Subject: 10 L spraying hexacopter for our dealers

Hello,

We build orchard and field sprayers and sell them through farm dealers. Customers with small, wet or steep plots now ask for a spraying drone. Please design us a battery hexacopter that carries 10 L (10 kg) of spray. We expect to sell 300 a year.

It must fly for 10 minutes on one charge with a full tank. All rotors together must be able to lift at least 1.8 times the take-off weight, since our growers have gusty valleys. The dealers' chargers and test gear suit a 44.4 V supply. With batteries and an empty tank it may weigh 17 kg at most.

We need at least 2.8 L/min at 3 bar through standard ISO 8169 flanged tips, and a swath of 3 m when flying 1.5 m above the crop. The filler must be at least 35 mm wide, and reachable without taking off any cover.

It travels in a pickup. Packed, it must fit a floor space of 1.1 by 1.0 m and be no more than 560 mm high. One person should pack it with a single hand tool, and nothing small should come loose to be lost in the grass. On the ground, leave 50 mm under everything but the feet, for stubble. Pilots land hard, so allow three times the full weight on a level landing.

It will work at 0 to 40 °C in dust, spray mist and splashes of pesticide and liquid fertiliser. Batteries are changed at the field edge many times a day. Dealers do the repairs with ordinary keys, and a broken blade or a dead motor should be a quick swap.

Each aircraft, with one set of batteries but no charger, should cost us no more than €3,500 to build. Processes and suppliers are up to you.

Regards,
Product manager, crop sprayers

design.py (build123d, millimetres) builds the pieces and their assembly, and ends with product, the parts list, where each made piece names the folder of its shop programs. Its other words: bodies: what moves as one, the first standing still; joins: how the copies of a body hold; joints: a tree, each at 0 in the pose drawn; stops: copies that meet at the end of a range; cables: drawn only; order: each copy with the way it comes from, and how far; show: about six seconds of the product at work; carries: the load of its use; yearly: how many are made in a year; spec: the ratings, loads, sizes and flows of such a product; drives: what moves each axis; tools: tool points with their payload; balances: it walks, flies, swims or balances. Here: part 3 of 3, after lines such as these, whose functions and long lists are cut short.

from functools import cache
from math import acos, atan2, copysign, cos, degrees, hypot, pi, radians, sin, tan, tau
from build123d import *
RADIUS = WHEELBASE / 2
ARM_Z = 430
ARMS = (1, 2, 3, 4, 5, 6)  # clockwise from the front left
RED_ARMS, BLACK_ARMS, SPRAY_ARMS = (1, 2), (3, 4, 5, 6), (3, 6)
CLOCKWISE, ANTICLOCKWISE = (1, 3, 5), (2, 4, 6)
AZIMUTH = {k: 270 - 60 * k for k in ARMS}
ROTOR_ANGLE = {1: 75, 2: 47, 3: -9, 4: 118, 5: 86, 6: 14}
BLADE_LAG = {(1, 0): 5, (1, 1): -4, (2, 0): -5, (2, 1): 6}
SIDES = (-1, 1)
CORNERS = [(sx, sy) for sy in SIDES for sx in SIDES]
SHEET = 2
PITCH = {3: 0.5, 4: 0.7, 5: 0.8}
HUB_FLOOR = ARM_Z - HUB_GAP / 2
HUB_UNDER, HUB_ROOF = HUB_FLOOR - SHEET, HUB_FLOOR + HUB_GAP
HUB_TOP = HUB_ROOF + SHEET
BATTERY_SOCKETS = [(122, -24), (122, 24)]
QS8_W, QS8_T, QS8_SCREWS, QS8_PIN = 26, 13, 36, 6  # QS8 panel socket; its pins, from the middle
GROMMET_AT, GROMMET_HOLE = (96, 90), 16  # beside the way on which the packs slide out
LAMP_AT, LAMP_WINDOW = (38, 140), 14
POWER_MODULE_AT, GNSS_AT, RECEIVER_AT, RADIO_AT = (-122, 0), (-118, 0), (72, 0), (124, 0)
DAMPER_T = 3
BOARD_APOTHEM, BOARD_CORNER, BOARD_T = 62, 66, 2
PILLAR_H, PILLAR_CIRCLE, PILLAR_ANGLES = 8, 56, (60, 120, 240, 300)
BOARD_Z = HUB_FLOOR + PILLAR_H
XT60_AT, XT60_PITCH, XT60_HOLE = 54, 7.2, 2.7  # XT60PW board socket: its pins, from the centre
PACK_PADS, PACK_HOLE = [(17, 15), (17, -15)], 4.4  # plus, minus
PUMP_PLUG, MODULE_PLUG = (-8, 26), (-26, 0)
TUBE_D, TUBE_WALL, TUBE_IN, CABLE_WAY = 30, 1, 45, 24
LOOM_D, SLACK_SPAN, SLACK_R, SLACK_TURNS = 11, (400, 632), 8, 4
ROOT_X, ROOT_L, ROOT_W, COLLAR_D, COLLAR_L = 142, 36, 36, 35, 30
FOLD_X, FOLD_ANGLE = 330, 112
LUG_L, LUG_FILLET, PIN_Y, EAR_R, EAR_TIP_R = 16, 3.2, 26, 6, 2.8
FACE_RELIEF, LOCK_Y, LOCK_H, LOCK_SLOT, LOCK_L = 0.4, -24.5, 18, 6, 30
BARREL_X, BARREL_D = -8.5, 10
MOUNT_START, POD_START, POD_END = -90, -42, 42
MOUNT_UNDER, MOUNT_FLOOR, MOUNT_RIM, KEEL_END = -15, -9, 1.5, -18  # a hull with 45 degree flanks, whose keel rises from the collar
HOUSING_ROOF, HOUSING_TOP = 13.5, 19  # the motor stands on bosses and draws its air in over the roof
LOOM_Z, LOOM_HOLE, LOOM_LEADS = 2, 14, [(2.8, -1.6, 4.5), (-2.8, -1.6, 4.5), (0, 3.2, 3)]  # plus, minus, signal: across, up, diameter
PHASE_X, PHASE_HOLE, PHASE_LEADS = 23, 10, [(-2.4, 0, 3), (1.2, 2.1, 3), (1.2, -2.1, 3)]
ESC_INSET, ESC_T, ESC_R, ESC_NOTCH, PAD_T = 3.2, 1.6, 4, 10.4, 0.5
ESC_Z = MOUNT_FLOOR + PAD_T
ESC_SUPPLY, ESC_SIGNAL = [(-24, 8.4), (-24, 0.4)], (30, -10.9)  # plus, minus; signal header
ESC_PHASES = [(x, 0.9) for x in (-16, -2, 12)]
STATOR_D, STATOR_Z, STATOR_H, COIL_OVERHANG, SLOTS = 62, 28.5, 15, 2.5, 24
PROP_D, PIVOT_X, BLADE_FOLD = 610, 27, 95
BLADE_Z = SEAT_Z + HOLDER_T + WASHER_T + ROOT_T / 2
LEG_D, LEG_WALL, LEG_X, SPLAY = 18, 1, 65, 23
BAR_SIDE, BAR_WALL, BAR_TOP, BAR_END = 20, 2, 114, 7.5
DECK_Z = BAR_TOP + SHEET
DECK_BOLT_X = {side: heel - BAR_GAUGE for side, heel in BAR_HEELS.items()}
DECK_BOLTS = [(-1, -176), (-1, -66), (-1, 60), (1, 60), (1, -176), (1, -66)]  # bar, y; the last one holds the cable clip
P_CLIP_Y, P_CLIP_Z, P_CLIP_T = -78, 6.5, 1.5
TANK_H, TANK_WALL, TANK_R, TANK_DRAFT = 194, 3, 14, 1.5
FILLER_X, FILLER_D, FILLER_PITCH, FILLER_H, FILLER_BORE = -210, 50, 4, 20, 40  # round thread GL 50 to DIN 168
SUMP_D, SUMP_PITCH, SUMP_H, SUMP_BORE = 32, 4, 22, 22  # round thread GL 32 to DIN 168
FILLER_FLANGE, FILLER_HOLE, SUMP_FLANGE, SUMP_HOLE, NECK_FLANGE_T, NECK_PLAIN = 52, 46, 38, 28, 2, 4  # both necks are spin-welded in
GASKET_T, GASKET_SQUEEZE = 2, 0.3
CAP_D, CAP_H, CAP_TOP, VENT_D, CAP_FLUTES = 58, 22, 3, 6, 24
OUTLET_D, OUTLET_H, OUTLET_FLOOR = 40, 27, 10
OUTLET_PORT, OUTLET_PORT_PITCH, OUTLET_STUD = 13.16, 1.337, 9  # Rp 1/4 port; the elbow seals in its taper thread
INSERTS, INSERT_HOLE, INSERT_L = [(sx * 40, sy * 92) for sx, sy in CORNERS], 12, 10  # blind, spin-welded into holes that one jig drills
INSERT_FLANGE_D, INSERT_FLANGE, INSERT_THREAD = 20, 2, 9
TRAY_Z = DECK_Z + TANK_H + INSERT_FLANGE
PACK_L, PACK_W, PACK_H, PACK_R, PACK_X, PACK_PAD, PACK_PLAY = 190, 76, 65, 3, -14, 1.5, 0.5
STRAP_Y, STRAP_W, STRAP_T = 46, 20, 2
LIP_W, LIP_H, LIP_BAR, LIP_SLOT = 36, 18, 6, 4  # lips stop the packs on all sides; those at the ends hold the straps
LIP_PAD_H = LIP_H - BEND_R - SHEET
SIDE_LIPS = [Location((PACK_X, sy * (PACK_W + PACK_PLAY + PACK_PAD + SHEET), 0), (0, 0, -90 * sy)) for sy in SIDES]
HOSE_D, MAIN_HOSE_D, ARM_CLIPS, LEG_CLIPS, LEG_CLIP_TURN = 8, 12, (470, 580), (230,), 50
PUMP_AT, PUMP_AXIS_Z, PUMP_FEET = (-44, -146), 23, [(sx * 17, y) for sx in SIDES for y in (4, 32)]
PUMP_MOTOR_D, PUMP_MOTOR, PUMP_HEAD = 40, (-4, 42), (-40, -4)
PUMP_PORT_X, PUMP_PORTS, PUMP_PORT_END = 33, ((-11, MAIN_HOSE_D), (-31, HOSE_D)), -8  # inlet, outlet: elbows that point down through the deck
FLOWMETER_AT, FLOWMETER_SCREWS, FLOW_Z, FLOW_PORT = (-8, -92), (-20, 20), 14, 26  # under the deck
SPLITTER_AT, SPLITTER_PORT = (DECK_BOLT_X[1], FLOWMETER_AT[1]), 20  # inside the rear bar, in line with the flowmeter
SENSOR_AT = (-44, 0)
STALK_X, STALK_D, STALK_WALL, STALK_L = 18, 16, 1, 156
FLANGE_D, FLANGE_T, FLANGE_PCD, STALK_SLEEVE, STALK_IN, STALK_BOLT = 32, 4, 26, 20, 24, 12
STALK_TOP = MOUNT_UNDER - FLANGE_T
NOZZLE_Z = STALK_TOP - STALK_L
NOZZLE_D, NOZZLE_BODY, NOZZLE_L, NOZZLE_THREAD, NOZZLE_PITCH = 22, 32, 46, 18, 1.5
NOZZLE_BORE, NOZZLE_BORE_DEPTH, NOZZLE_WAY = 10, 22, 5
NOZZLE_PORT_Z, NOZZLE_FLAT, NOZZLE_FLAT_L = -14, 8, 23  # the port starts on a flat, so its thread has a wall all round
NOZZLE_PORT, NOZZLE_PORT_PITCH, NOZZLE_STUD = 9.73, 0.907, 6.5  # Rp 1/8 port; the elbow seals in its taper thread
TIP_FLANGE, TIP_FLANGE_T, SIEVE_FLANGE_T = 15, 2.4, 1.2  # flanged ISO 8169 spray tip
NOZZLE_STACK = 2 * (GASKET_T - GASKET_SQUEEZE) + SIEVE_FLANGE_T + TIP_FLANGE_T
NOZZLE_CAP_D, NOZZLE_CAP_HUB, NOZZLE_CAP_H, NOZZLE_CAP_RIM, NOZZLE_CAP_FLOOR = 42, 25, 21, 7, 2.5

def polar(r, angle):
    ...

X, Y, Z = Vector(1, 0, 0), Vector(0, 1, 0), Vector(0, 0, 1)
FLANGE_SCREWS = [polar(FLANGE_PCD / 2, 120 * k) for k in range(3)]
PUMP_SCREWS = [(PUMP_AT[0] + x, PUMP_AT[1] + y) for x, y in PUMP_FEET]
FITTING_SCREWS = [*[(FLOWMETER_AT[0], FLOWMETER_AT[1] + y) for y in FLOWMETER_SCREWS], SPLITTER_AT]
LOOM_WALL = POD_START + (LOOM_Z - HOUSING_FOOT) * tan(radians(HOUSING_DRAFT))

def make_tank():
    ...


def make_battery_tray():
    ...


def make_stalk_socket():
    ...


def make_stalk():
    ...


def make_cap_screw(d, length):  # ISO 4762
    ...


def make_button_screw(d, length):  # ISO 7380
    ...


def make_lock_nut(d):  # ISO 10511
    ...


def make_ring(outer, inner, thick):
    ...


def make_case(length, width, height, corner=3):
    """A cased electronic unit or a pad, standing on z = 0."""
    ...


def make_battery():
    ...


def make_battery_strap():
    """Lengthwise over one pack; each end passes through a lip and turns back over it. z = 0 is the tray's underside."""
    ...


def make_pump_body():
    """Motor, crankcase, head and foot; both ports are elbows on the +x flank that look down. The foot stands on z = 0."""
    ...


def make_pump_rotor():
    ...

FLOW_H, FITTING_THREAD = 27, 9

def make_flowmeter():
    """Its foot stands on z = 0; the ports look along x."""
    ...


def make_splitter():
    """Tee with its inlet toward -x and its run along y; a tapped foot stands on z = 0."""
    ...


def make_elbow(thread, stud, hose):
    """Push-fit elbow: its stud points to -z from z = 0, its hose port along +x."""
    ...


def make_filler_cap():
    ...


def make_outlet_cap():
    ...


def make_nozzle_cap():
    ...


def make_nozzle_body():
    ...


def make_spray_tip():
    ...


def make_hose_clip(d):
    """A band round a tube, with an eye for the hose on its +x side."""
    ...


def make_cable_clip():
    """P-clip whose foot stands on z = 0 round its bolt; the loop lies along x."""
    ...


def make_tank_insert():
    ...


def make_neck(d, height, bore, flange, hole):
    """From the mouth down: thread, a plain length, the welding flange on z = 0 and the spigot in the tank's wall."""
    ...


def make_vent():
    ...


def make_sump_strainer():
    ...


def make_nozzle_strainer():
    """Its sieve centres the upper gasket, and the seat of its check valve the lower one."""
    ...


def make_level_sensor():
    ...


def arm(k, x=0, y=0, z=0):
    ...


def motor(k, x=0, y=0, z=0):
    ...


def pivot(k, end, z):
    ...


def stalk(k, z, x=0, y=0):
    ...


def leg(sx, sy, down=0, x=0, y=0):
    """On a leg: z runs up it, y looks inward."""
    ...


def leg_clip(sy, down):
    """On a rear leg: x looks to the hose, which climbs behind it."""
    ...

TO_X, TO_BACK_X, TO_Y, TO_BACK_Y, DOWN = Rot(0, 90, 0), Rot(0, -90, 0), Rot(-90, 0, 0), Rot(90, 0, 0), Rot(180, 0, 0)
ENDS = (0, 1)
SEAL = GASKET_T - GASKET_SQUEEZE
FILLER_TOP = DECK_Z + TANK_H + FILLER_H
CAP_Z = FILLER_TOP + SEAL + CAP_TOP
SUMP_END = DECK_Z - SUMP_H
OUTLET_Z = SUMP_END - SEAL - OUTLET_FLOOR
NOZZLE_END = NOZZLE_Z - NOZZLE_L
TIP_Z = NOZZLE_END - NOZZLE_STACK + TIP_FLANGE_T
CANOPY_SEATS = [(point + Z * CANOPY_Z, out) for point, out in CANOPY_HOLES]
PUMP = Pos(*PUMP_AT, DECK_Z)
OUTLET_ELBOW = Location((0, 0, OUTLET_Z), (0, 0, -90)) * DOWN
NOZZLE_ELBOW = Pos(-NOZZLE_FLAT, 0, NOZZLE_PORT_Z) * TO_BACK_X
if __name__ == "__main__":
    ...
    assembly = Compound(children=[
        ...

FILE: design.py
        Pos(DECK_BOLT_X[1], DECK_BOLTS[-1][1], DECK_Z) * make_cable_clip(),  # Cable clip-1
        Pos(DECK_BOLT_X[1], DECK_BOLTS[-1][1], DECK_Z + P_CLIP_T) * make_button_screw(4, 12),  # Clip bolt-1
        *[Pos(DECK_BOLT_X[bar], y, BAR_TOP - BAR_WALL) * DOWN * make_lock_nut(4) for bar, y in DECK_BOLTS],  # Deck nut

        Pos(0, 0, DECK_Z) * make_tank(),  # Tank-1
        *[Pos(x, y, DECK_Z + TANK_H) * make_tank_insert() for x, y in INSERTS],  # Tank insert
        Pos(FILLER_X, 0, DECK_Z + TANK_H) * make_neck(FILLER_D, FILLER_H, FILLER_BORE, FILLER_FLANGE, FILLER_HOLE),  # Filler neck-1
        Pos(0, 0, DECK_Z) * DOWN * make_neck(SUMP_D, SUMP_H, SUMP_BORE, SUMP_FLANGE, SUMP_HOLE),  # Sump neck-1
        Pos(0, 0, TRAY_Z) * make_battery_tray(),  # Battery tray-1
        *[Pos(x, y, TRAY_Z + SHEET) * make_button_screw(4, 10) for x, y in INSERTS],  # Tray screw
        Pos(PACK_X, 0, TRAY_Z + SHEET) * make_case(PACK_L, 2 * PACK_W - 4, PACK_PAD),  # Battery pad-1
        *[Pos(0, 0, TRAY_Z + LIP_H - LIP_PAD_H / 2) * lip * Pos(SHEET, 0, 0) * Plane.YZ.location * make_case(LIP_W, LIP_PAD_H, PACK_PAD) for lip in SIDE_LIPS],  # Lip pad
        *[Pos(PACK_X, s * PACK_W / 2, TRAY_Z + SHEET + PACK_PAD) * make_battery() for s in SIDES],  # Battery
        *[Pos(PACK_X, s * STRAP_Y, TRAY_Z) * make_battery_strap() for s in SIDES],  # Battery strap
        Pos(FILLER_X, 0, CAP_Z) * DOWN * make_filler_cap(),  # Filler cap-1
        Pos(FILLER_X, 0, FILLER_TOP - GASKET_SQUEEZE) * make_ring(FILLER_D, FILLER_BORE, GASKET_T),  # Filler gasket-1
        Pos(FILLER_X, 0, CAP_Z) * make_vent(),  # Vent-1
        Pos(0, 0, OUTLET_Z) * make_outlet_cap(),  # Outlet cap-1
        Pos(0, 0, SUMP_END - SEAL) * make_ring(SUMP_D, SUMP_BORE + 1, GASKET_T),  # Outlet gasket-1
        Pos(0, 0, SUMP_END) * make_sump_strainer(),  # Sump strainer-1
        OUTLET_ELBOW * make_elbow(OUTLET_PORT, OUTLET_STUD, MAIN_HOSE_D),  # Outlet elbow-1
        Pos(*SENSOR_AT, BAR_TOP) * make_level_sensor(),  # Level sensor-1
        PUMP * make_pump_body(),  # Pump body-1
        PUMP * make_pump_rotor(),  # Pump rotor-1
        *[Pos(x, y, BAR_TOP) * DOWN * make_button_screw(4, 8) for x, y in PUMP_SCREWS],  # Pump screw
        Pos(*FLOWMETER_AT, BAR_TOP) * DOWN * make_flowmeter(),  # Flowmeter-1
        Pos(*SPLITTER_AT, BAR_TOP - BAR_WALL) * DOWN * make_splitter(),  # Splitter-1
        *[Pos(x, y, DECK_Z) * make_button_screw(3, 10) for x, y in FITTING_SCREWS],  # Fitting screw
        *[arm(k, x) * TO_X * make_hose_clip(TUBE_D) for k in SPRAY_ARMS for x in ARM_CLIPS],  # Arm hose clip
        *[leg_clip(sy, down) * make_hose_clip(LEG_D) for sy in SIDES for down in LEG_CLIPS],  # Leg hose clip

        *[stalk(k, MOUNT_UNDER) * make_stalk_socket() for k in SPRAY_ARMS],  # Stalk socket
        *[stalk(k, STALK_TOP, x, y) * DOWN * make_cap_screw(3, 8) for k in SPRAY_ARMS for x, y in FLANGE_SCREWS],  # Stalk screw
        *[stalk(k, NOZZLE_Z) * make_stalk() for k in SPRAY_ARMS],  # Stalk
        *[stalk(k, STALK_TOP - STALK_BOLT, y=STALK_SLEEVE / 2) * TO_Y * make_button_screw(3, 25) for k in SPRAY_ARMS],  # Stalk bolt
        *[stalk(k, NOZZLE_Z + STALK_BOLT, y=STALK_D / 2) * TO_Y * make_button_screw(3, 22) for k in SPRAY_ARMS],  # Nozzle bolt
        *[stalk(k, z, y=-d / 2) * TO_BACK_Y * make_lock_nut(3) for k in SPRAY_ARMS for z, d in ((STALK_TOP - STALK_BOLT, STALK_SLEEVE), (NOZZLE_Z + STALK_BOLT, STALK_D))],  # Stalk nut
        *[stalk(k, NOZZLE_Z) * make_nozzle_body() for k in SPRAY_ARMS],  # Nozzle body
        *[stalk(k, NOZZLE_Z) * NOZZLE_ELBOW * make_elbow(NOZZLE_PORT, NOZZLE_STUD, HOSE_D) for k in SPRAY_ARMS],  # Nozzle elbow
        *[stalk(k, z) * make_ring(TIP_FLANGE + 0.8, NOZZLE_BORE - 1.3, GASKET_T) for k in SPRAY_ARMS for z in (NOZZLE_END - SEAL, TIP_Z)],  # Nozzle gasket
        *[stalk(k, NOZZLE_END - SEAL) * make_nozzle_strainer() for k in SPRAY_ARMS],  # Nozzle strainer
        *[stalk(k, TIP_Z) * make_spray_tip() for k in SPRAY_ARMS],  # Spray tip
        *[stalk(k, NOZZLE_END - NOZZLE_STACK - NOZZLE_CAP_FLOOR) * make_nozzle_cap() for k in SPRAY_ARMS],  # Nozzle cap
    ])


# ================================================================ product
BLACK, RED, BARE = "#19191c anodised aluminium", "#c8203c anodised aluminium", "aluminium"
AL, AL_HARD, AL_SHEET, NYLON, POM = "aluminium 6061-T6", "aluminium 7075-T6", "aluminium 5052-H32", "PA6-GF30", "acetal (POM)"


def made(folder, material, finish, **more):
    return {"folder": folder, "material": material, "finish": finish, **more}


def unit(name, material, finish, grams, **more):
    return {"bought": name, "material": material, "finish": finish, "grams": grams, **more}


def standard(name, finish="stainless steel"):
    return {"bought": name, "material": "stainless steel 304", "finish": finish}


def thread(male, d, start, end, pitch=None):
    return {"male": male, "d": d, "pitch": pitch or PITCH[d], "from": list(start), "to": list(end)}


# Screws that go into tapped metal, the pivot bolts too but not the lock screws, are set with medium threadlocker, which is not drawn
DARK, NATURAL = "#202022 blackened stainless steel", "#e9ecec plastic"
PIECES = {
    "Lower plate": made("lower_plate", AL, BLACK),
    "Upper plate": made("upper_plate", AL, BLACK),
    "Hub post": made("hub_post", AL, RED),
    "Canopy": made("canopy", "ASA", "white plastic"),
    "Canopy bracket": made("canopy_bracket", AL_SHEET, BLACK),
    "Hub seal": made("hub_seal", "foam", "black foam"),
    "Arm seal": made("arm_seal", "foam", "black foam"),
    "Power board": made("power_board", "FR4", "green"),
    "Red root socket": made("root_socket", AL, RED), "Root socket": made("root_socket", AL, BLACK),
    "Red fold fork": made("fold_fork", AL, RED), "Fold fork": made("fold_fork", AL, BLACK),
    "Red fold tongue": made("fold_tongue", AL, RED), "Fold tongue": made("fold_tongue", AL, BLACK),
    "Red motor mount": made("motor_mount", AL, RED), "Motor mount": made("motor_mount", AL, BLACK),
    "Inner tube": made("inner_tube", AL, BLACK),
    "Outer tube": made("outer_tube", AL, BLACK),
    "Fold pin": made("fold_pin", "stainless steel 420", "stainless steel"),
    "Fold bush": made("fold_bush", "phosphor bronze", "bronze"),
    "Lock barrel": made("lock_barrel", "phosphor bronze", "bronze"),
    "Thermal pad": made("thermal_pad", "silicone", "grey rubber"),
    "Controller board": made("controller_board", "FR4", "green"),
    "Housing gasket": made("housing_gasket", "foam", "black foam"),
    "Controller housing": made("controller_housing", NYLON, "black plastic"),
    "Motor base": made("motor_base", AL_HARD, BLACK),
    "Motor bell": made("motor_bell", AL_HARD, "#26262c anodised aluminium"),
    "Motor shaft": made("motor_shaft", "stainless steel 420", "stainless steel"),
    "Blade holder": made("blade_holder", AL_HARD, BARE),
    "Holder cap": made("holder_cap", AL, BARE),
    "Pivot sleeve": made("pivot_sleeve", "stainless steel 303", "stainless steel"),
    "Eye bush": made("eye_bush", "phosphor bronze", "bronze"),
    "Blade CW": made("blade_cw", NYLON, "#35343d plastic"),
    "Blade CCW": made("blade_ccw", NYLON, "#35343d plastic"),
    "Leg socket": made("leg_socket", AL, BLACK),
    "Leg": made("leg", AL, BLACK),
    "Leg clamp": made("leg_clamp", "aluminium 6063-T6", BLACK),
    "Skid tee": made("skid_tee", AL, BLACK),
    "Skid": made("skid", AL, BLACK),
    "Skid sleeve": made("skid_sleeve", "foam", "black foam"),
    "Front bar": made("front_bar", "aluminium 6063-T6", BLACK),
    "Rear bar": made("rear_bar", "aluminium 6063-T6", BLACK),
    "Deck": made("deck", AL, BLACK),
    "Battery tray": made("battery_tray", AL_SHEET, BLACK),
    "Tank": made("tank", "HDPE", NATURAL),
    "Stalk socket": made("stalk_socket", AL, BLACK),
    "Stalk": made("stalk", AL, BLACK),

    **{name: standard(size) for size, names in {
        "ISO7380 M3x6": ["Power board screw", "Battery socket screw", "Controller screw"],
        "ISO7380 M3x8": ["Lower plate screw", "Upper plate screw"], "ISO7380 M3x10": ["Bracket screw"],
        "ISO7380 M4x8": ["Pump screw", "Leg socket screw", "Canopy screw"], "ISO7380 M5x20": ["Pivot bolt"],
        "ISO4762 M3x8": ["Stalk screw"], "ISO4762 M4x35": ["Motor screw"], "ISO10511 M3": ["Bracket nut", "Pillar nut"],
        "CLINCH M4": ["Canopy nut"], "DIN137 M5": ["Lock washer"], "DIN6799 4": ["Pin clip"], "DIN6799 6": ["Shaft clip"]}.items() for name in names},
    **{name: {"bought": "BEARING 698", "finish": "steel"} for name in ("Bearing outer ring", "Bearing inner ring")},
    **{name: standard(size, DARK) for size, names in {
        "ISO7380 M3x25": ["Stalk bolt"], "ISO7380 M3x30": ["Leg bolt", "Skid bolt"], "ISO7380 M3x5": ["Peg screw"], "ISO4762 M5x30": ["Lock screw"],
        "ISO7380 M3x10": ["Fitting screw"], "ISO7380 M4x10": ["Deck bolt", "Tray screw"], "ISO7380 M4x12": ["Clip bolt"],
        "ISO7380 M3x22": ["Nozzle bolt"], "ISO7380 M5x10": ["Lug bolt"],
        "ISO4762 M3x10": ["Clamp screw"], "ISO4762 M3x12": ["Mount screw"], "ISO4762 M3x25": ["Propeller screw"],
        "ISO10511 M3": ["Leg nut", "Skid nut", "Stalk nut"], "ISO10511 M4": ["Deck nut"]}.items() for name in names},

    "Stator": unit("frameless outrunner motor 6215, 170 rpm/V, 44.4 V, 1.5 N m rated, 3 N m peak", "steel", "copper", 175),
    "Magnet ring": unit("frameless outrunner motor 6215, 170 rpm/V, 44.4 V, 1.5 N m rated, 3 N m peak", "steel", "nickel", 80),
    "Canopy washer": unit("silicone washer 4 x 9 x 1", "silicone", "white rubber", 0.1),
    "Root grommet": unit("split rubber grommet for a 24 mm bore and an 11 mm cable", "rubber EPDM", "black rubber", 3.5),
    "Loom grommet": unit("three-hole sealing grommet for a 14 mm hole, leads 4.5, 4.5 and 3", "silicone", "black rubber", 0.7),
    "Phase grommet": unit("three-hole sealing grommet for a 10 mm hole, leads 3", "silicone", "black rubber", 0.4),
    "Motor spacer": unit("aluminium spacer 4.2 x 6 x 28", "aluminium", "aluminium", 1.1),
    "Wave spring": unit("wave spring 8.2 x 11, free height 3.5, 25 N at 1.5", "stainless spring steel 301", "stainless steel", 0.2),
    "Lower blade washer": unit("PTFE washer 7.2 x 22 x 0.5", "PTFE", "white plastic", 0.4),
    "Upper blade washer": unit("PTFE washer 7.2 x 22 x 0.5", "PTFE", "white plastic", 0.4),
    "Board pillar": unit("brass spacer M3 x 8, male and female", "brass", "nickel", 1.6,
                         threads=[thread(True, 3, (0, 0, 0), (0, 0, -PILLAR_H)), thread(False, 3, (0, 0, PILLAR_H), (0, 0, PILLAR_H - 6))]),
    "Arm socket": unit("board socket XT60PW-F, 60 A", "PA6", "yellow plastic", 4),
    "Arm plug": unit("keyed plug XT60-M, 60 A", "PA6", "yellow plastic", 4),
    "Battery socket": unit("anti-spark panel socket QS8, 110 A, 300 A peak", "PA6", "black plastic", 18,
                           threads=[thread(False, 3, (0, s * QS8_SCREWS / 2, 0), (0, s * QS8_SCREWS / 2, 4)) for s in SIDES]),
    "Battery plug": unit("keyed plug QS8, 110 A, 300 A peak", "PA6", "black plastic", 14),
    "Battery": unit("lithium polymer battery 6S 22.2 V 16 Ah 20 C with protection board and thermistor", "plastic", "#1c1c20 plastic", 1930),
    "Battery pad": unit("self-adhesive non-slip battery pad 190 x 148 x 1.5", "foam", "black foam", 9),
    "Lip pad": unit("self-adhesive foam pad 36 x 14 x 1.5", "foam", "black foam", 0.2),
    "Battery strap": unit("hook and loop cinch strap 20 x 500", "fabric", "#2b2b2e fabric", 8, flexible=True),
    "Grommet": unit("rubber grommet 12 x 16", "rubber EPDM", "black rubber", 1.5),
    "Status lamp": unit("status lamp module 5 V 0.5 W", "PC", "clear", 8),
    "Power module": unit("power module 50.4 V to 5 V 3 A with voltage sensing", "aluminium", "black plastic", 40),
    "Damping pad": unit("double-sided damping foam pad 66 x 42 x 3", "foam", "grey foam", 2),
    "Flight controller": unit("crop-spraying flight controller 5 V 4 W with inertial sensors and barometer", "aluminium", BLACK, 85),
    "Satellite module": unit("GNSS receiver and compass module 5 V 0.5 W", "ABS", "black plastic", 40),
    "Receiver": unit("radio control receiver 2.4 GHz 5 V 0.5 W", "ABS", "grey plastic", 15),
    "Telemetry radio": unit("telemetry radio module 5 V 1 W", "aluminium", BLACK, 30),

    "Skid plug": unit("rubber end plug for tube 18 x 1.5", "rubber EPDM", "black rubber", 3),
    "Tank insert": unit("blind spin-weld insert M4 for a 12 mm hole, HDPE round a brass thread", "HDPE", NATURAL, 3,
                        threads=[thread(False, 4, (0, 0, INSERT_FLANGE), (0, 0, INSERT_FLANGE - INSERT_THREAD))]),
    "Filler neck": unit("moulded spin-weld neck GL 50 for a 46 mm hole", "HDPE", NATURAL, 14,
                        threads=[thread(True, FILLER_D, (0, 0, NECK_PLAIN), (0, 0, FILLER_H), FILLER_PITCH)]),
    "Sump neck": unit("moulded spin-weld neck GL 32 for a 28 mm hole", "HDPE", NATURAL, 10,
                      threads=[thread(True, SUMP_D, (0, 0, NECK_PLAIN), (0, 0, SUMP_H), SUMP_PITCH)]),
    "Filler cap": unit("moulded screw cap GL 50 with a 6 mm hole", "PP", "#f5c211 plastic", 18,
                       threads=[thread(False, FILLER_D, (0, 0, CAP_H), (0, 0, CAP_TOP + GASKET_T), FILLER_PITCH)]),
    "Outlet cap": unit("moulded screw cap GL 32 with an Rp 1/4 port", "PP", "black plastic", 16,
                       threads=[thread(False, SUMP_D, (0, 0, OUTLET_H), (0, 0, OUTLET_FLOOR + GASKET_T), SUMP_PITCH),
                                thread(False, OUTLET_PORT, (0, 0, 0), (0, 0, OUTLET_FLOOR), OUTLET_PORT_PITCH)]),
    "Nozzle body": unit("moulded nozzle holder for a 16 mm lance, inlet Rp 1/8, outlet M18 x 1.5, 10 bar", POM, "black plastic", 20,
                        threads=[thread(True, NOZZLE_THREAD, (0, 0, -NOZZLE_BODY - 3), (0, 0, -NOZZLE_L), NOZZLE_PITCH),
                                 thread(False, NOZZLE_PORT, (-NOZZLE_FLAT, 0, NOZZLE_PORT_Z), (0, 0, NOZZLE_PORT_Z), NOZZLE_PORT_PITCH)]),
    "Nozzle cap": unit("moulded nozzle cap M18 x 1.5 with a grip disc, for ISO 8169 tips", POM, "black plastic", 17,
                       threads=[thread(False, NOZZLE_THREAD, (0, 0, NOZZLE_CAP_H), (0, 0, NOZZLE_CAP_FLOOR + 2 * NOZZLE_PITCH), NOZZLE_PITCH)]),
    "Filler gasket": unit("flat gasket 40 x 50 x 2, EPDM", "rubber EPDM", "black rubber", 2),
    "Outlet gasket": unit("flat gasket 23 x 32 x 2, EPDM", "rubber EPDM", "black rubber", 1),
    "Nozzle gasket": unit("nozzle seat gasket 8.7 x 15.8 x 2, EPDM", "rubber EPDM", "black rubber", 0.4),
    "Vent": unit("snap-in duckbill breather for a 6 mm hole, lets in 6 L/min at 5 mbar", "silicone", "yellow rubber", 0.5),
    "Sump strainer": unit("basket strainer, 50 mesh", "stainless steel 316", "stainless steel", 3),
    "Outlet elbow": unit("push-fit elbow R1/4 with thread sealant, for 12 mm hose", "acetal (POM)", "black plastic", 18,
                         threads=[thread(True, OUTLET_PORT, (0, 0, 0), (0, 0, -OUTLET_STUD), OUTLET_PORT_PITCH)]),
    "Nozzle elbow": unit("push-fit elbow R1/8 with thread sealant, for 8 mm hose", "acetal (POM)", "black plastic", 10,
                         threads=[thread(True, NOZZLE_PORT, (0, 0, 0), (0, 0, -NOZZLE_STUD), NOZZLE_PORT_PITCH)]),
    "Nozzle strainer": unit("nozzle strainer with anti-drip check valve, 50 mesh", "PP", "blue plastic", 2),
    "Spray tip": unit("flat fan spray tip 110-04, 1.6 L/min at 3 bar", "acetal (POM)", "red plastic", 1),
    "Level sensor": unit("contactless capacitive level sensor 5 V", "ABS", "black plastic", 12),
    "Pump body": unit("brushless motor 48 V 60 W with driver and diaphragm pump head, 3.5 L/min", "PA6-GF30", "black plastic", 260,
                      threads=[thread(False, 4, (x, y, 0), (x, y, 6)) for x, y in PUMP_FEET]),
    "Pump rotor": unit("brushless motor 48 V 60 W with driver and diaphragm pump head, 3.5 L/min", "steel", "steel", 90),
    "Flowmeter": unit("turbine flowmeter 5 V, 0.3 to 6 L/min, 8 bar, for 8 mm hose", "acetal (POM)", "black plastic", 35,
                      threads=[thread(False, 3, (0, y, 0), (0, y, FITTING_THREAD)) for y in FLOWMETER_SCREWS]),
    "Splitter": unit("push-fit tee with a foot, for 8 mm hose", "acetal (POM)", "black plastic", 14,
                     threads=[thread(False, 3, (0, 0, 0), (0, 0, FITTING_THREAD - BAR_WALL))]),
    "Cable clip": unit("P-clip for a 9 mm bundle, M4", "PA6", "black plastic", 1),
    "Arm hose clip": unit("hose clip for 30 mm tube and 8 mm hose", "PA6", "black plastic", 2),
    "Leg hose clip": unit("hose clip for 18 mm tube and 8 mm hose", "PA6", "black plastic", 1.5),
}


def named(name, k=1, each=1):
    """The copies of a piece that belong to the k-th arm, leg or nozzle."""
    return [f"{name}-{(k - 1) * each + i + 1}" for i in range(each)]


def every(name, count):
    return named(name, 1, count)


def pegs(k, station):
    """The lower and the upper peg screw at one of an arm's four tube ends."""
    return named("Peg screw", k, 8)[2 * station:2 * station + 2]


def coloured(name, k):
    return f"Red {name.lower()}-{k}" if k in RED_ARMS else f"{name}-{k - len(RED_ARMS)}"


def blade_copy(k, end):
    return f"Blade {'CW' if k in CLOCKWISE else 'CCW'}-{(k - 1) // 2 * 2 + end + 1}"


def blade_name(k, end):
    return f"blade {k}{'ab'[end]}"


def xyz(v):
    return [round(c, 4) for c in Vector(v)]


def toward(place, way):
    return xyz((place * Pos(way)).position - place.position)


NOZZLES = {k: n + 1 for n, k in enumerate(SPRAY_ARMS)}
LEGS = {n + 1: corner for n, corner in enumerate(CORNERS)}

# ---------------------------------------------------------------- bodies and joints
BODIES = {"frame": ["Lower plate-1"], "pump": ["Pump rotor-1"], "filler cap": ["Filler cap-1", "Filler gasket-1", "Vent-1"]}
for k in ARMS:
    BODIES[f"arm {k}"] = [coloured("Fold tongue", k), coloured("Motor mount", k), *pegs(k, 2), *pegs(k, 3)] + [
        copy for name, each in (("Fold bush", 1), ("Outer tube", 1), ("Mount screw", 2), ("Thermal pad", 1), ("Controller board", 1),
                                ("Controller screw", 2), ("Housing gasket", 1), ("Controller housing", 1), ("Loom grommet", 1), ("Phase grommet", 1),
                                ("Motor spacer", 4), ("Motor screw", 4), ("Motor base", 1), ("Stator", 1), ("Bearing outer ring", 2))
        for copy in named(name, k, each)]
    BODIES[f"swing {k}"] = named("Lock barrel", k)
    BODIES[f"lock {k}"] = named("Lock screw", k) + named("Lock washer", k)
    BODIES[f"rotor {k}"] = [
        copy for name, each in (("Motor bell", 1), ("Magnet ring", 1), ("Motor shaft", 1), ("Shaft clip", 1), ("Wave spring", 1), ("Bearing inner ring", 2),
                                ("Blade holder", 1), ("Holder cap", 1), ("Propeller screw", 4), ("Pivot bolt", 2), ("Pivot sleeve", 2),
                                ("Lower blade washer", 2), ("Upper blade washer", 2)) for copy in named(name, k, each)]
    for end in ENDS:
        BODIES[blade_name(k, end)] = [blade_copy(k, end), named("Eye bush", k, 2)[end]]
for k, n in NOZZLES.items():
    BODIES[f"arm {k}"] += [
        copy for name, each in (("Arm hose clip", 2), ("Stalk socket", 1), ("Stalk screw", 3), ("Stalk", 1), ("Stalk bolt", 1), ("Nozzle bolt", 1), ("Stalk nut", 2),
                                ("Nozzle body", 1), ("Nozzle elbow", 1), ("Nozzle gasket", 2), ("Nozzle strainer", 1), ("Spray tip", 1),
                                ("Nozzle cap", 1)) for copy in named(name, n, each)]

LOCK_OPEN, SWUNG = 360 * 5, 180  # the undone screw is laid back along the fork
PART_FOLD = 80  # an arm folds fully once the next one has swung this far


def parked(k):
    """Rotor across its arm and both blades laid back along the tube."""
    turn = (AZIMUTH[k] + 90 - ROTOR_ANGLE[k] + 90) % 180 - 90
    first = 1 if round(ROTOR_ANGLE[k] + turn - AZIMUTH[k]) % 360 == 90 else -1
    return {f"rotor {k}": turn * (1 if k in ANTICLOCKWISE else -1),
            **{blade_name(k, end): first * (90 - 180 * end) - BLADE_LAG.get((k, end), 0) for end in ENDS}}


def unlocked(k):
    return {f"lock {k}": LOCK_OPEN, f"swing {k}": SWUNG}


def ahead(k, steps=1):
    return (k - 1 - steps) % 6 + 1


JOINTS = [
    {"name": "pump", "type": "hinge", "on": "frame", "moves": "pump", "at": xyz((PUMP * Pos(0, 0, PUMP_AXIS_Z)).position), "axis": [0, 1, 0]},
    {"name": "filler cap", "type": "screw", "on": "frame", "moves": "filler cap", "at": [FILLER_X, 0, FILLER_TOP], "axis": [0, 0, 1],
     "pitch": FILLER_PITCH, "range": [0, 360 * 6], "comes_out": True}]
STOPS = []
for k in ARMS:
    JOINTS += [
        # The lock screw holds only the open arm; a folded arm lies on its stop under a transport strap that is not drawn
        {"name": f"fold {k}", "type": "hinge", "on": "frame", "moves": f"arm {k}", "at": xyz(arm(k, FOLD_X, PIN_Y).position), "axis": [0, 0, 1],
         "range": [0, FOLD_ANGLE], "holds_by": [f"Lock washer-{k}", coloured("Fold tongue", k)],
         "after": {**unlocked(k), **unlocked(ahead(k)), **parked(k), **parked(ahead(k)), **parked(ahead(k, 2)), f"fold {ahead(k)}": PART_FOLD}},
        {"name": f"swing {k}", "type": "hinge", "on": "frame", "moves": f"swing {k}", "at": xyz(arm(k, FOLD_X + BARREL_X, LOCK_Y).position),
         "axis": [0, 0, -1], "range": [0, SWUNG], "holds_by": "hand", "after": {f"lock {k}": LOCK_OPEN}},
        {"name": f"lock {k}", "type": "screw", "on": f"swing {k}", "moves": f"lock {k}", "at": xyz(arm(k, FOLD_X + BARREL_X, LOCK_Y).position),
         "axis": toward(arm(k), X), "pitch": PITCH[5], "range": [0, LOCK_OPEN]},
        {"name": f"rotor {k}", "type": "hinge", "on": f"arm {k}", "moves": f"rotor {k}", "at": xyz(motor(k, z=STATOR_Z).position),
         "axis": [0, 0, 1 if k in ANTICLOCKWISE else -1]}]
    STOPS += [{"joint": f"fold {k}", "at": at, "between": [coloured("Fold tongue", k), coloured("Fold fork", k)]} for at in (0, FOLD_ANGLE)]
    STOPS += [{"joint": f"swing {k}", "at": at, "between": [f"Lock screw-{k}", coloured("Fold fork", k)]} for at in (0, SWUNG)]
    for end in ENDS:
        swing = [side * BLADE_FOLD - BLADE_LAG.get((k, end), 0) for side in SIDES]
        JOINTS.append({"name": blade_name(k, end), "type": "hinge", "on": f"rotor {k}", "moves": blade_name(k, end), "axis": [0, 0, 1],
                       "at": xyz(pivot(k, end, BLADE_Z).position), "range": swing, "holds_by": [named("Upper blade washer", k, 2)[end], blade_copy(k, end)]})
        STOPS += [{"joint": blade_name(k, end), "at": at, "between": [blade_copy(k, end), f"Blade holder-{k}"]} for at in swing]

# Rotors: 170 rpm/V gives 0.056 N m/A, so 27 A in the windings at the rated and 54 A at the peak torque.
# A propeller gives 43 N for 1.2 N m at 3900 rpm (hover) and 89 N for 2.4 N m at 5600 rpm.
DRIVES = [{"joint": f"rotor {k}", "by": [f"Stator-{k}", f"Magnet ring-{k}"], "rated": 1.5, "peak": 3, "speed": 5600 * 6} for k in ARMS]
DRIVES.append({"joint": "pump", "by": ["Pump body-1", "Pump rotor-1"], "rated": 0.15, "peak": 0.3, "speed": 3000 * 6})

JOINS = [
    *[[f"Canopy nut-{n}", f"Canopy bracket-{n}", "press"] for n in (1, 2)],  # self-clinching
    *[[f"Battery plug-{n}", f"Battery socket-{n}", "press"] for n in (1, 2)],  # plugs hold by their spring contacts and pull off by hand
    *[[f"Battery strap-{n}", copy, "tie"] for n in (1, 2) for copy in (f"Battery-{n}", "Battery tray-1")],  # hook and loop
    ["Grommet-1", "Lower plate-1", "snap"], ["Hub seal-1", "Lower plate-1", "glue"],
    # Electronic units are stuck on with double-sided foam tape, the lamp and the level sensor with silicone
    ["Status lamp-1", "Lower plate-1", "glue"], ["Power module-1", "Lower plate-1", "glue"],
    ["Flight controller-1", "Damping pad-1", "glue"], ["Level sensor-1", "Deck-1", "glue"],
    *[[f"{name}-1", "Upper plate-1", "glue"] for name in ("Damping pad", "Satellite module", "Receiver", "Telemetry radio")],
    *[[copy, "Tank-1", "weld"] for copy in ("Filler neck-1", "Sump neck-1", *every("Tank insert", 4))],  # spin-welded under their flanges, HDPE to HDPE
    *[[copy, "Battery tray-1", "glue"] for copy in ("Battery pad-1", *every("Lip pad", 2))], ["Vent-1", "Filler cap-1", "snap"],
    ["Leg hose clip-1", "Leg-2", "clamp"], ["Leg hose clip-2", "Leg-4", "clamp"]]
for k in ARMS:
    JOINS += [[f"Arm socket-{k}", "Power board-1", "solder"], [f"Arm plug-{k}", f"Arm socket-{k}", "press"],
              [f"Inner tube-{k}", coloured("Root socket", k), "glue"], [f"Inner tube-{k}", coloured("Fold fork", k), "glue"],
              [f"Outer tube-{k}", coloured("Fold tongue", k), "glue"],
              [f"Arm seal-{k}", coloured("Root socket", k), "glue"], [f"Root grommet-{k}", coloured("Root socket", k), "press"],
              [f"Fold bush-{k}", coloured("Fold tongue", k), "press"],
              *[[f"{name} grommet-{k}", f"Controller housing-{k}", "snap"] for name in ("Loom", "Phase")],
              [f"Pin clip-{k}", f"Fold pin-{k}", "snap"], [coloured("Motor mount", k), f"Outer tube-{k}", "clamp"],
              [f"Stator-{k}", f"Motor base-{k}", "glue"], [f"Magnet ring-{k}", f"Motor bell-{k}", "glue"],
              [f"Motor shaft-{k}", f"Motor bell-{k}", "press"], [f"Shaft clip-{k}", f"Motor shaft-{k}", "snap"],
              *[[copy, f"Motor base-{k}", "press"] for copy in named("Bearing outer ring", k, 2)],
              *[[named("Eye bush", k, 2)[end], blade_copy(k, end), "overmould"] for end in ENDS]]
for n in LEGS:
    rail = f"Skid-{(n + 1) // 2}"
    JOINS += [[f"Leg-{n}", f"Leg socket-{n}", "glue"], [f"Leg-{n}", f"Skid tee-{n}", "glue"], [rail, f"Skid tee-{n}", "glue"],
              [f"Skid sleeve-{n}", rail, "glue"], [f"Skid plug-{n}", rail, "press"],
              [f"Leg clamp-{n}", f"Leg-{n}", "clamp"], [f"Leg clamp-{n + 4}", f"Leg-{n}", "clamp"]]
for k, n in NOZZLES.items():
    JOINS += [[f"Stalk-{n}", f"Stalk socket-{n}", "glue"], *[[copy, f"Outer tube-{k}", "clamp"] for copy in named("Arm hose clip", n, 2)]]


# ---------------------------------------------------------------- cables and hoses
def along(body, place, *points):
    """Points (x, y, z, dx, dy, dz) of a cable in the coordinates of a place."""
    return [[body, xyz((place * Pos(p[:3])).position), toward(place, Vector(p[3:]).normalized())] for p in points]


def fixed(*points):
    return along("frame", Location(), *points)


def cable(d, finish, *stretches):
    return {"d": d, "finish": finish, "through": [point for stretch in stretches for point in stretch]}


def in_loom(k, y, z, end):
    """One lane of the sleeved loom, from the root grommet across the fold."""
    return (along("frame", arm(k), *[(x, y, z, 1, 0, 0) for x in (ROOT_X - 6, ROOT_X + 30, FOLD_X - 50, FOLD_X - 20)])
            + along(f"arm {k}", arm(k), *[(x, y, z, 1, 0, 0) for x in (FOLD_X + 20, end)]))


def through_arm(k, lead):
    """A lead from the hub into the controller's housing. Loose turns in the outer tube give 70 mm of slack; folding draws 43."""
    (start, end), (y, z, _) = SLACK_SPAN, LOOM_LEADS[lead]
    rise, coil = (end - start) / SLACK_TURNS, []
    for n in range(1, 4 * SLACK_TURNS):
        u, v = polar(SLACK_R, degrees(atan2(z, y)) + 90 * n)
        coil.append((start + rise * n / 4, u, v, rise / tau, -v, u))
    return (in_loom(k, 0.82 * y, 0.82 * z, start - 8) + along(f"arm {k}", arm(k), *coil)
            + along(f"arm {k}", motor(k), *[(LOOM_WALL + x, y, LOOM_Z + z, 1, 0, 0) for x in (-10, 3)]))


# Rails and what hangs on them:
#   44.4 V (50.4 V full), 73 A in hover, 250 A for seconds: two packs in series -> QS8 sockets -> 8 AWG -> power board.
#     Pulling either pack plug cuts all drives; the radio link disarms them.
#   44.4 V, 12 A in hover, 18 A rated, 41 A peak, six times: 60 A fuse -> XT60 socket -> 12 AWG pair in the arm -> controller board -> three phase leads -> stator.
#     Motor, controller and mount are built and tried on the bench as one unit, whose loom is drawn through the arm and plugs in at the hub.
#   44.4 V, 1.4 A behind a 5 A fuse: power board -> pump lead -> driver in the pump; its speed signal comes from the flight controller.
#   44.4 V, 0.4 A behind a 2 A fuse: power board -> power module -> 5 V, 3 A -> flight controller.
#   5 V from the flight controller: satellite module, receiver, telemetry radio, status lamp, flowmeter, level sensor.
#   Six signal leads: flight controller -> arm -> header of the controller board. The motors have no brake and no encoder.
# The pump and module leads have two cores and the grey leads three or more; each is drawn as one sheath, without its small plug
# A braided sleeve of 11 mm guards each arm's three leads from the root to beyond the fold
# The phase leads are cut 60 mm longer than drawn, so that they can be soldered before the housing is lowered
PLUS, MINUS, SIGNAL, SLEEVING, CLEAR_HOSE, BLACK_HOSE = "red rubber", "black rubber", "grey rubber", "black fabric", "clear", "black plastic"
FC_Z, PLUG_Z, BOARD_TOP = HUB_TOP + DAMPER_T + 8, BOARD_Z + BOARD_T + 4.1 - ARM_Z, BOARD_Z + BOARD_T
CABLES = []
for k in ARMS:
    body, pad_z = f"arm {k}", ESC_Z + ESC_T
    for lead, (side, finish, (x, y)) in enumerate(zip((1, -1), (PLUS, MINUS), ESC_SUPPLY)):
        CABLES.append(cable(4.5, finish, along("frame", arm(k), (XT60_AT + 28, side * XT60_PITCH / 2, PLUG_Z, 1, 0, 0)), through_arm(k, lead),
                            along(body, motor(k), (x + 1, y, pad_z + 1.5, 1, (y - LOOM_LEADS[lead][0]) / 6, -1.5))))
    sx, sy = round(cos(radians(AZIMUTH[k])), 2), round(sin(radians(AZIMUTH[k])) * 1.4)
    CABLES.append(cable(3, SIGNAL, fixed((28 * sx, 24 * sy, FC_Z, 0, sy, 0), (45 * sx, 46 * sy, HUB_TOP + 2, sx, sy * (1 - abs(sx) * 0.8), -0.7)),
                        along("frame", arm(k), (100, 2, 7, 1, 0, -0.2)), through_arm(k, 2),
                        along(body, motor(k), (-18, -6, 7, 1, -0.2, 0), (ESC_SIGNAL[0] - 11, -8.5, 8, 1, -0.2, 0), (*ESC_SIGNAL, pad_z + 4, 0, 0, -1))))
    CABLES.append(cable(LOOM_D, SLEEVING, in_loom(k, 0, 0, SLACK_SPAN[0] - 8)))
    for (x, y), (u, v, d) in zip(ESC_PHASES, PHASE_LEADS):
        level = [(at, 1.6 * v, 2 - u / 2, 1, 0, 0) for at in (x + 9, PHASE_X + u - 9)] if PHASE_X - x > 20 else []
        CABLES.append(cable(d, MINUS, along(body, motor(k), (x, y, pad_z, 0, 0, 1), *level,
                                            *[(PHASE_X + u, v, z, 0, 0, 1) for z in (HOUSING_ROOF - 3, STATOR_Z - COIL_OVERHANG)])))
for (x, y), (px, py) in zip(BATTERY_SOCKETS, reversed(PACK_PADS)):
    side = 1 if y > 0 else -1
    for pole, finish in zip((1, -1), (PLUS, MINUS)):
        CABLES.append(cable(6, finish, fixed((PACK_X + PACK_L / 2, y + QS8_PIN * pole, TRAY_Z + 32, 1, 0, 0), (x, y + QS8_PIN * pole, HUB_FLOOR - 28, 0, 0, 1))))
    CABLES.append(cable(6, PLUS if y > 0 else MINUS, fixed((x, y + QS8_PIN * side, HUB_FLOOR + 12, 0, 0, 1), (x - 22, y + 4 * side, HUB_FLOOR + 34, -1, 0, 0),
                                                           (px + 24, py + 3 * side, HUB_FLOOR + 34, -1, 0, 0), (px, py, BOARD_TOP, 0, 0, -1))))
LINK = BATTERY_SOCKETS[1][1] - QS8_PIN
CABLES += [
    cable(6, PLUS, fixed((BATTERY_SOCKETS[0][0], -LINK, HUB_FLOOR + 12, 0, 0, 1), (BATTERY_SOCKETS[0][0], 0, HUB_FLOOR + 13 + LINK, 0, 1, 0),
                         (BATTERY_SOCKETS[0][0], LINK, HUB_FLOOR + 12, 0, 0, -1))),
    cable(4, PLUS, fixed((*MODULE_PLUG, BOARD_TOP + 10, 0, 0, 1), (MODULE_PLUG[0] - 18, 0, BOARD_TOP + 24, -1, 0, 0), (POWER_MODULE_AT[0] + 18, 0, HUB_FLOOR + 8, -1, 0, 0))),
    cable(3, SIGNAL, fixed((POWER_MODULE_AT[0], 14, HUB_FLOOR + 15, 0, 0, 1), (-92, 42, HUB_ROOF - 8, 1, 0.3, 0.6), (-66, 38, FC_Z, 0.6, -1, 0.1), (-36, 14, FC_Z, 1, 0, 0))),
    cable(3, SIGNAL, fixed((GNSS_AT[0] + 30, 0, HUB_TOP + 4, 1, 0, 0), (-36, -4, FC_Z, 1, 0, 0))),
    cable(3, SIGNAL, fixed((RECEIVER_AT[0] - 14, 0, HUB_TOP + 6, -1, 0, 0), (36, 0, FC_Z, -1, 0, 0))),
    cable(3, SIGNAL, fixed((RADIO_AT[0] - 17, 16, HUB_TOP + 8, -1, 0, 0), (RECEIVER_AT[0], 16, HUB_TOP + 17, -1, 0, 0), (36, 16, FC_Z + 2, -1, 0, 0))),
    cable(3, SIGNAL, fixed((*LAMP_AT, HUB_FLOOR + 8, 0, 0, 1), (8, 100, HUB_ROOF - 6, -0.7, -1, 0.3), (-18, 24, FC_Z, 0, -1, 0)))]


def down_the_back(x, y):
    """From inside the hub through the grommet, round the right pack and down the tank's back."""
    gx, gy = GROMMET_AT[0] + x, GROMMET_AT[1] + y
    return fixed((gx, gy, HUB_FLOOR + 6, 0, 0, -1), (gx, gy, HUB_UNDER - 8, 0, 0, -1), (141 + x, gy, TRAY_Z + 5, 0.1, -0.1, -1), (138 + x, gy - 50, DECK_Z + 75, -0.3, -0.6, -1))


def to_the_pump(rise, x):
    """Under the tank's slope and through the clip on the deck to the end of the pump's motor."""
    return fixed((100, -42, DECK_Z + 22 + rise, -0.5, -1, -0.5), *[(DECK_BOLT_X[1] + at, P_CLIP_Y, DECK_Z + P_CLIP_Z + rise, -1, 0, 0) for at in (8, -8)],
                 (x + 24, P_CLIP_Y - 4, DECK_Z + 8 + rise, -1, 0, 0), (x, PUMP_AT[1] + PUMP_MOTOR[1], DECK_Z + 15 + rise, 0, -1, 0))


CABLES += [
    cable(5, MINUS, fixed((*PUMP_PLUG, BOARD_TOP + 10, 0, 0, 1), (14, 40, BOARD_TOP + 24, 1, 0.7, 0), (76, 76, HUB_FLOOR + 30, 1, 0.6, -0.15)),
          down_the_back(2.9, 0), to_the_pump(-1.6, PUMP_AT[0] + 8)),
    cable(3, SIGNAL, fixed((6, 24, FC_Z, 0, 1, 0), (26, 56, HUB_ROOF + 1, 1, 0.9, -0.4), (72, 84, HUB_FLOOR + 23, 1, 0.3, -0.2)),
          down_the_back(-3.9, 0), to_the_pump(2.6, PUMP_AT[0] + 2)),
    cable(3, SIGNAL, fixed((14, 24, FC_Z, 0, 1, 0), (36, 50, HUB_ROOF + 4, 1, 0.7, -0.4), (78, 71, HUB_FLOOR + 24, 1, 0.8, -0.3)), down_the_back(-0.9, -3.6),
          fixed((94, -14, DECK_Z, -0.6, -0.5, -1), (56, -42, BAR_TOP - 28, -1, -0.6, 0), (FLOWMETER_AT[0] + 9, FLOWMETER_AT[1] + 12, BAR_TOP - FLOW_H + 4, -0.6, -0.8, 0))),
    cable(3, SIGNAL, fixed((-8, 24, FC_Z, 0, 1, 0), (18, 64, HUB_ROOF + 2, 1, 0.9, -0.4), (72, 92, HUB_FLOOR + 23, 1, 0.1, -0.2)), down_the_back(-0.9, 3.6),
          fixed((94, 26, DECK_Z, -0.6, 0, -1), (56, 30, BAR_TOP - 28, -1, 0.1, 0), (0, 34, BAR_TOP - 20, -1, 0, 0.2), (SENSOR_AT[0], 14, BAR_TOP - 6, 0, -1, 0)))]

# Liquid: sump -> strainer -> elbow -> pump -> flowmeter -> tee -> two nozzles, 1.6 L/min each at 3 bar. Up to the legs it runs under the deck.
FLOWMETER, LINE_Z, SUCTION_Z = Pos(*FLOWMETER_AT, BAR_TOP - FLOW_Z), BAR_TOP - FLOW_Z, OUTLET_Z - MAIN_HOSE_D / 2 - 9
CABLES += [
    cable(MAIN_HOSE_D, BLACK_HOSE, along("frame", OUTLET_ELBOW, *[(MAIN_HOSE_D + x, 0, MAIN_HOSE_D / 2 + 9, 1, 0, 0) for x in (4, 20)]),
          fixed((-7, -116, SUCTION_Z, -0.1, -1, 0)), along("frame", PUMP, *[(PUMP_PORT_X, PUMP_PORTS[0][0], PUMP_PORT_END + z, 0, 0, 1) for z in (0, 8)])),
    cable(HOSE_D, BLACK_HOSE, along("frame", PUMP, *[(PUMP_PORT_X, PUMP_PORTS[1][0], PUMP_PORT_END + z, 0, 0, -1) for z in (8, 0)]),
          fixed((-34, -163, 81, -0.8, 0.6, 0), (-60, -120, 93, 0, 1, 0.3)), along("frame", FLOWMETER, *[(x - FLOW_PORT, 0, 0, 1, 0, 0) for x in (0, 8)])),
    cable(HOSE_D, BLACK_HOSE, along("frame", FLOWMETER, (FLOW_PORT - 8, 0, 0, 1, 0, 0)), fixed((SPLITTER_AT[0] - SPLITTER_PORT + 10, SPLITTER_AT[1], LINE_Z, 1, 0, 0)))]
for k, sy in zip(SPRAY_ARMS, (1, -1)):
    eye, under, port = LEG_D / 2 + 1.5 + HOSE_D / 2, -(TUBE_D / 2 + 1.5 + HOSE_D / 2), -NOZZLE_FLAT - HOSE_D / 2 - 9
    start = fixed(*[(SPLITTER_AT[0], SPLITTER_AT[1] + sy * (SPLITTER_PORT + y), LINE_Z, 0, sy, 0) for y in (-10, 0)])
    in_the_bar = fixed((SPLITTER_AT[0], -SPLITTER_AT[1] + SPLITTER_PORT, LINE_Z, 0, 1, 0)) if sy > 0 else []
    CABLES.append(cable(HOSE_D, CLEAR_HOSE, start, in_the_bar, fixed((58, sy * 156, 87, 0.4, sy, -0.15), (75, sy * 191, 106, 0.15, sy * 0.5, 1)),
                        along("frame", leg_clip(sy, LEG_CLIPS[0]), *[(eye, 0, z, 0, 0, 1) for z in (-45, -4, 12)]),
                        fixed((81, sy * 158, 265, 0.05, 0, 1), (72, sy * 195, 318, -0.3, sy, 0.55), (36, sy * 285, 338, -0.3, sy, 0.25)),
                        along(f"arm {k}", arm(k), *[(x, 0, under, 1, 0, 0) for x in (ARM_CLIPS[0] - 20, *ARM_CLIPS)],
                              (RADIUS + MOUNT_START, 0, -24, 1, 0, -0.1), (RADIUS - 44, 0, -31, 1, 0, -0.35)),
                        along(f"arm {k}", stalk(k, 0), (port, 0, -85, 0, 0, -1), *[(port, 0, NOZZLE_Z + NOZZLE_PORT_Z + HOSE_D + z, 0, 0, -1) for z in (12, 3)])))


# ---------------------------------------------------------------- order of assembly
def put(copies, way=Z, travel=60, **more):
    return {"put": [copies] if isinstance(copies, str) else copies, "from": xyz(way), "travel": travel, **more}


def group(name, *steps):
    return {"group": name, "steps": list(steps)}


def first(copy):
    return {"put": [copy]}


def led(copy, *moves):
    """A piece that comes in by several straight moves, listed from its place outward."""
    return {"put": [copy], "path": [xyz(move) for move in moves]}


def pegged(k, station):
    return [put(copy, Z * side, 20) for copy, side in zip(pegs(k, station), SIDES)]


ORDER = [
    first("Lower plate-1"), put(every("Leg socket", 4), -Z), put(every("Leg socket screw", 12)),
    *[step for n, (_, out) in enumerate(CANOPY_SEATS, 1) for step in (
        group(f"bracket {n}", first(f"Canopy bracket-{n}"), put(f"Canopy nut-{n}", -out, 30)), put(f"@bracket {n}"))],
    put(every("Bracket screw", 4), -Z), put(every("Bracket nut", 4)),
    put(every("Board pillar", 4)), put(every("Pillar nut", 4), -Z),
    group("power board", first("Power board-1"), put(every("Arm socket", 6))), put("@power board"), put(every("Power board screw", 4)),
    put(every("Battery socket", 2) + ["Status lamp-1", "Power module-1"]), put(every("Battery socket screw", 4), -Z), put("Grommet-1")]
for k in ARMS:
    out = Vector(toward(arm(k), X))
    ORDER += [
        group(f"inner arm {k}", first(coloured("Root socket", k)), put(f"Arm seal-{k}", out), put(f"Inner tube-{k}", out, 80), *pegged(k, 0),
              put(coloured("Fold fork", k), out), *pegged(k, 1)),
        put(f"@inner arm {k}")]
ORDER += [put(every("Hub post", 4)), put(every("Lower plate screw", 28), -Z, 20), put("Hub seal-1", -Z)]
for k in ARMS:
    out, aside = Vector(toward(arm(k), X)), Vector(toward(arm(k), Y))
    lower, upper = ([f"Bearing outer ring-{i}", f"Bearing inner ring-{i}"] for i in (2 * k - 1, 2 * k))
    clips = named("Arm hose clip", NOZZLES[k], 2) if k in NOZZLES else []
    ORDER += [
        group(f"outer arm {k}", first(coloured("Fold tongue", k)), put(f"Fold bush-{k}"), put(f"Outer tube-{k}", out),
              *pegged(k, 2), *[put(copy, out, 220) for copy in clips]),
        put(f"@outer arm {k}", out), put(f"Fold pin-{k}"), put(f"Pin clip-{k}", aside, 20),
        put(f"Lock barrel-{k}"), group(f"lock {k}", first(f"Lock screw-{k}"), put(f"Lock washer-{k}", -out, 40)), put(f"@lock {k}", out, 40),
        group(f"bell {k}", first(f"Motor bell-{k}"), put(f"Magnet ring-{k}", -Z), put(f"Motor shaft-{k}")),
        group(f"motor {k}", first(f"Motor base-{k}"), put(lower, -Z), put(upper), put(f"Stator-{k}"), put(f"Wave spring-{k}"),
              put(f"@bell {k}"), put(f"Shaft clip-{k}", -out)),
        group(f"drive {k}", first(coloured("Motor mount", k)), put(f"Housing gasket-{k}"), put(f"Thermal pad-{k}"), put(f"Controller board-{k}"),
              put(named("Controller screw", k, 2)), put(f"Controller housing-{k}"), put(f"Loom grommet-{k}", -out), put(f"Phase grommet-{k}"),
              put(named("Motor spacer", k, 4)), put(f"@motor {k}"), put(named("Motor screw", k, 4), -Z)),
        put(f"@drive {k}", out), *pegged(k, 3), put(named("Mount screw", k, 2)),
        led(f"Root grommet-{k}", out * -10, Z * 60), led(f"Arm plug-{k}", out * 10, Z * 60)]
ORDER += [
    put("Upper plate-1"), put(every("Upper plate screw", 28)),
    put(["Damping pad-1", "Satellite module-1", "Receiver-1", "Telemetry radio-1"]), put("Flight controller-1")]
for n, corner in LEGS.items():
    down, aside = Vector(toward(leg(*corner), -Z)), X * corner[0]
    ORDER += [put(f"Leg-{n}", down), put(f"Leg bolt-{n}", aside), put(f"Leg nut-{n}", -aside, 20),
              put(f"Leg clamp-{n}", down, 370), put(f"Clamp screw-{n}", toward(leg(*corner), X), 20)]
ORDER += [
    group("tank", first("Tank-1"), put(every("Tank insert", 4)), put("Filler neck-1"), put("Sump neck-1", -Z),
          put("Battery tray-1"), put(every("Tray screw", 4)), put(["Battery pad-1", *every("Lip pad", 2)])),
    put("@tank", -Z, 340), *[put(f"Lug bolt-{n}", X * corner[0]) for n, corner in LEGS.items()],
    *[put(f"Leg hose clip-{n}", toward(leg(1, sy), -Z), 210) for n, sy in enumerate(SIDES, 1)],
    *[step for n, corner in LEGS.items() for step in (
        put(f"Leg clamp-{n + 4}", toward(leg(*corner), -Z), 120), put(f"Clamp screw-{n + 4}", toward(leg(*corner), X), 20))],
    group("deck", first("Deck-1"), put(["Pump body-1", "Pump rotor-1"]), put(every("Pump screw", 4), -Z),
          put(["Front bar-1", "Rear bar-1", "Level sensor-1"], -Z), put("Cable clip-1"), put(every("Deck bolt", 5) + ["Clip bolt-1"]), put(every("Deck nut", 6), -Z),
          put(["Flowmeter-1", "Splitter-1"], -Z), put(every("Fitting screw", 3))),
    put("@deck", -Z, 130), *[put(f"Lug bolt-{n + 4}", -X, 20) for n in LEGS],
    group("outlet", first("Outlet cap-1"), put("Outlet gasket-1"), put("Sump strainer-1"), put("Outlet elbow-1", -Z)), put("@outlet", -Z)]
for n, sy in enumerate(SIDES, 1):
    pair, down, inward = (2 * n - 1, 2 * n), toward(leg(1, sy), -Z), Vector(toward(leg(1, sy), Y))
    ORDER += [
        group(f"skid {n}", first(f"Skid-{n}"),
              *[put(f"{name}-{i}", X * sx, travel) for name, travel in (("Skid tee", 230), ("Skid sleeve", 190), ("Skid plug", 30)) for i, sx in zip(pair, SIDES)],
              put(named("Skid bolt", n, 2), -inward), put(named("Skid nut", n, 2), inward)),
        put(f"@skid {n}", down),
        *[step for i, sx in zip(pair, SIDES) for step in (put(f"Leg bolt-{i + 4}", X * sx), put(f"Leg nut-{i + 4}", X * -sx, 20))]]
for k, n in NOZZLES.items():
    out, aside = Vector(toward(arm(k), X)), Vector(toward(arm(k), Y))
    ORDER += [
        put(f"Stalk socket-{n}", -Z), put(named("Stalk screw", n, 3), -Z), put(f"Stalk-{n}", -Z),
        group(f"nozzle {n}", first(f"Nozzle body-{n}"), put(f"Nozzle elbow-{n}", -out),
              *[put(copy, -Z) for copy in (f"Nozzle gasket-{2 * n - 1}", f"Nozzle strainer-{n}", f"Nozzle gasket-{2 * n}", f"Spray tip-{n}", f"Nozzle cap-{n}")]),
        put(f"@nozzle {n}", -Z), put([f"Stalk bolt-{n}", f"Nozzle bolt-{n}"], aside), put(named("Stalk nut", n, 2), -aside)]
ORDER += [
    put(every("Blade holder", 6)), put(every("Pivot sleeve", 12)), put(every("Lower blade washer", 12)),
    *[step for name in (blade_name(k, end) for k in ARMS for end in ENDS) for step in (
        group(name, first(BODIES[name][1]), put(BODIES[name][0])), put(f"@{name}"))],
    put(every("Upper blade washer", 12)), put(every("Holder cap", 6)), put(every("Propeller screw", 24)), put(every("Pivot bolt", 12)),
    *[led(copy, Z * (LIP_H - 3), X * 300) for copy in every("Battery", 2)], {"put": every("Battery strap", 2), "in_place": "tied"}, put(every("Battery plug", 2), -Z, 20),
    group("filler cap", first("Filler cap-1"), put("Filler gasket-1", -Z), put("Vent-1")), put("@filler cap", Z, 30),
    put("Canopy-1", Z, 110), *[put(f"Canopy {name}-{n}", out) for n, (_, out) in enumerate(CANOPY_SEATS, 1) for name in ("washer", "screw")]]

SPUN = 360 * 6
PARKED = {joint: at + SPUN * joint.startswith("rotor") for k in ARMS for joint, at in parked(k).items()}
SHOW = [
    {"move": {**{f"rotor {k}": SPUN for k in ARMS}, "pump": SPUN}, "seconds": 3, "steady": True},
    {"move": {**PARKED, **{f"lock {k}": LOCK_OPEN for k in ARMS}}, "seconds": 0.8},
    {"move": {f"swing {k}": SWUNG for k in ARMS}, "seconds": 0.4},
    {"move": {f"fold {k}": FOLD_ANGLE for k in ARMS}, "seconds": 1.4},
    {"move": {f"fold {k}": 0 for k in ARMS}, "seconds": 1.1}]

FLOWS = [
    {"of": "water", "bar": 0.05, "bore": 8, "in": [FILLER_X, 0, FILLER_TOP - 5], "out": xyz((OUTLET_ELBOW * Pos(MAIN_HOSE_D + 8, 0, MAIN_HOSE_D / 2 + 9)).position)},
    *[{"of": "water", "bar": 3, "bore": 1.2, "in": xyz((stalk(k, NOZZLE_Z) * NOZZLE_ELBOW * Pos(HOSE_D + 8, 0, HOSE_D / 2 + 9)).position),
       "out": xyz(stalk(k, TIP_Z - 8.5).position)} for k in SPRAY_ARMS]]

product = {
    "name": "Agricultural spraying hexacopter, 10 L",
    "yearly": 300,
    "pieces": PIECES, "bodies": BODIES, "joins": JOINS, "joints": JOINTS, "stops": STOPS, "drives": DRIVES,
    "cables": CABLES, "order": ORDER, "show": SHOW,
    "balances": True,
    "tools": [{"on": "Tank-1", "at": [-20, 0, DECK_Z + TANK_H / 2], "payload_kg": 10}],
    "carries": [{"on": ["Tank-1"], "newtons": 100}],
    # The mass is an estimate: 25 kg at take-off less 10 kg of liquid.
    "spec": {"grams": 15000, "volts": 44.4, "watts": 3250, "run_hours": 0.17, "flows": FLOWS,
             "loads": [{"on": "Blade holder-1", "newtons": 90, "way": [0, 0, 1]}, {"in": "Nozzle body-1", "bar": 5}]},
}
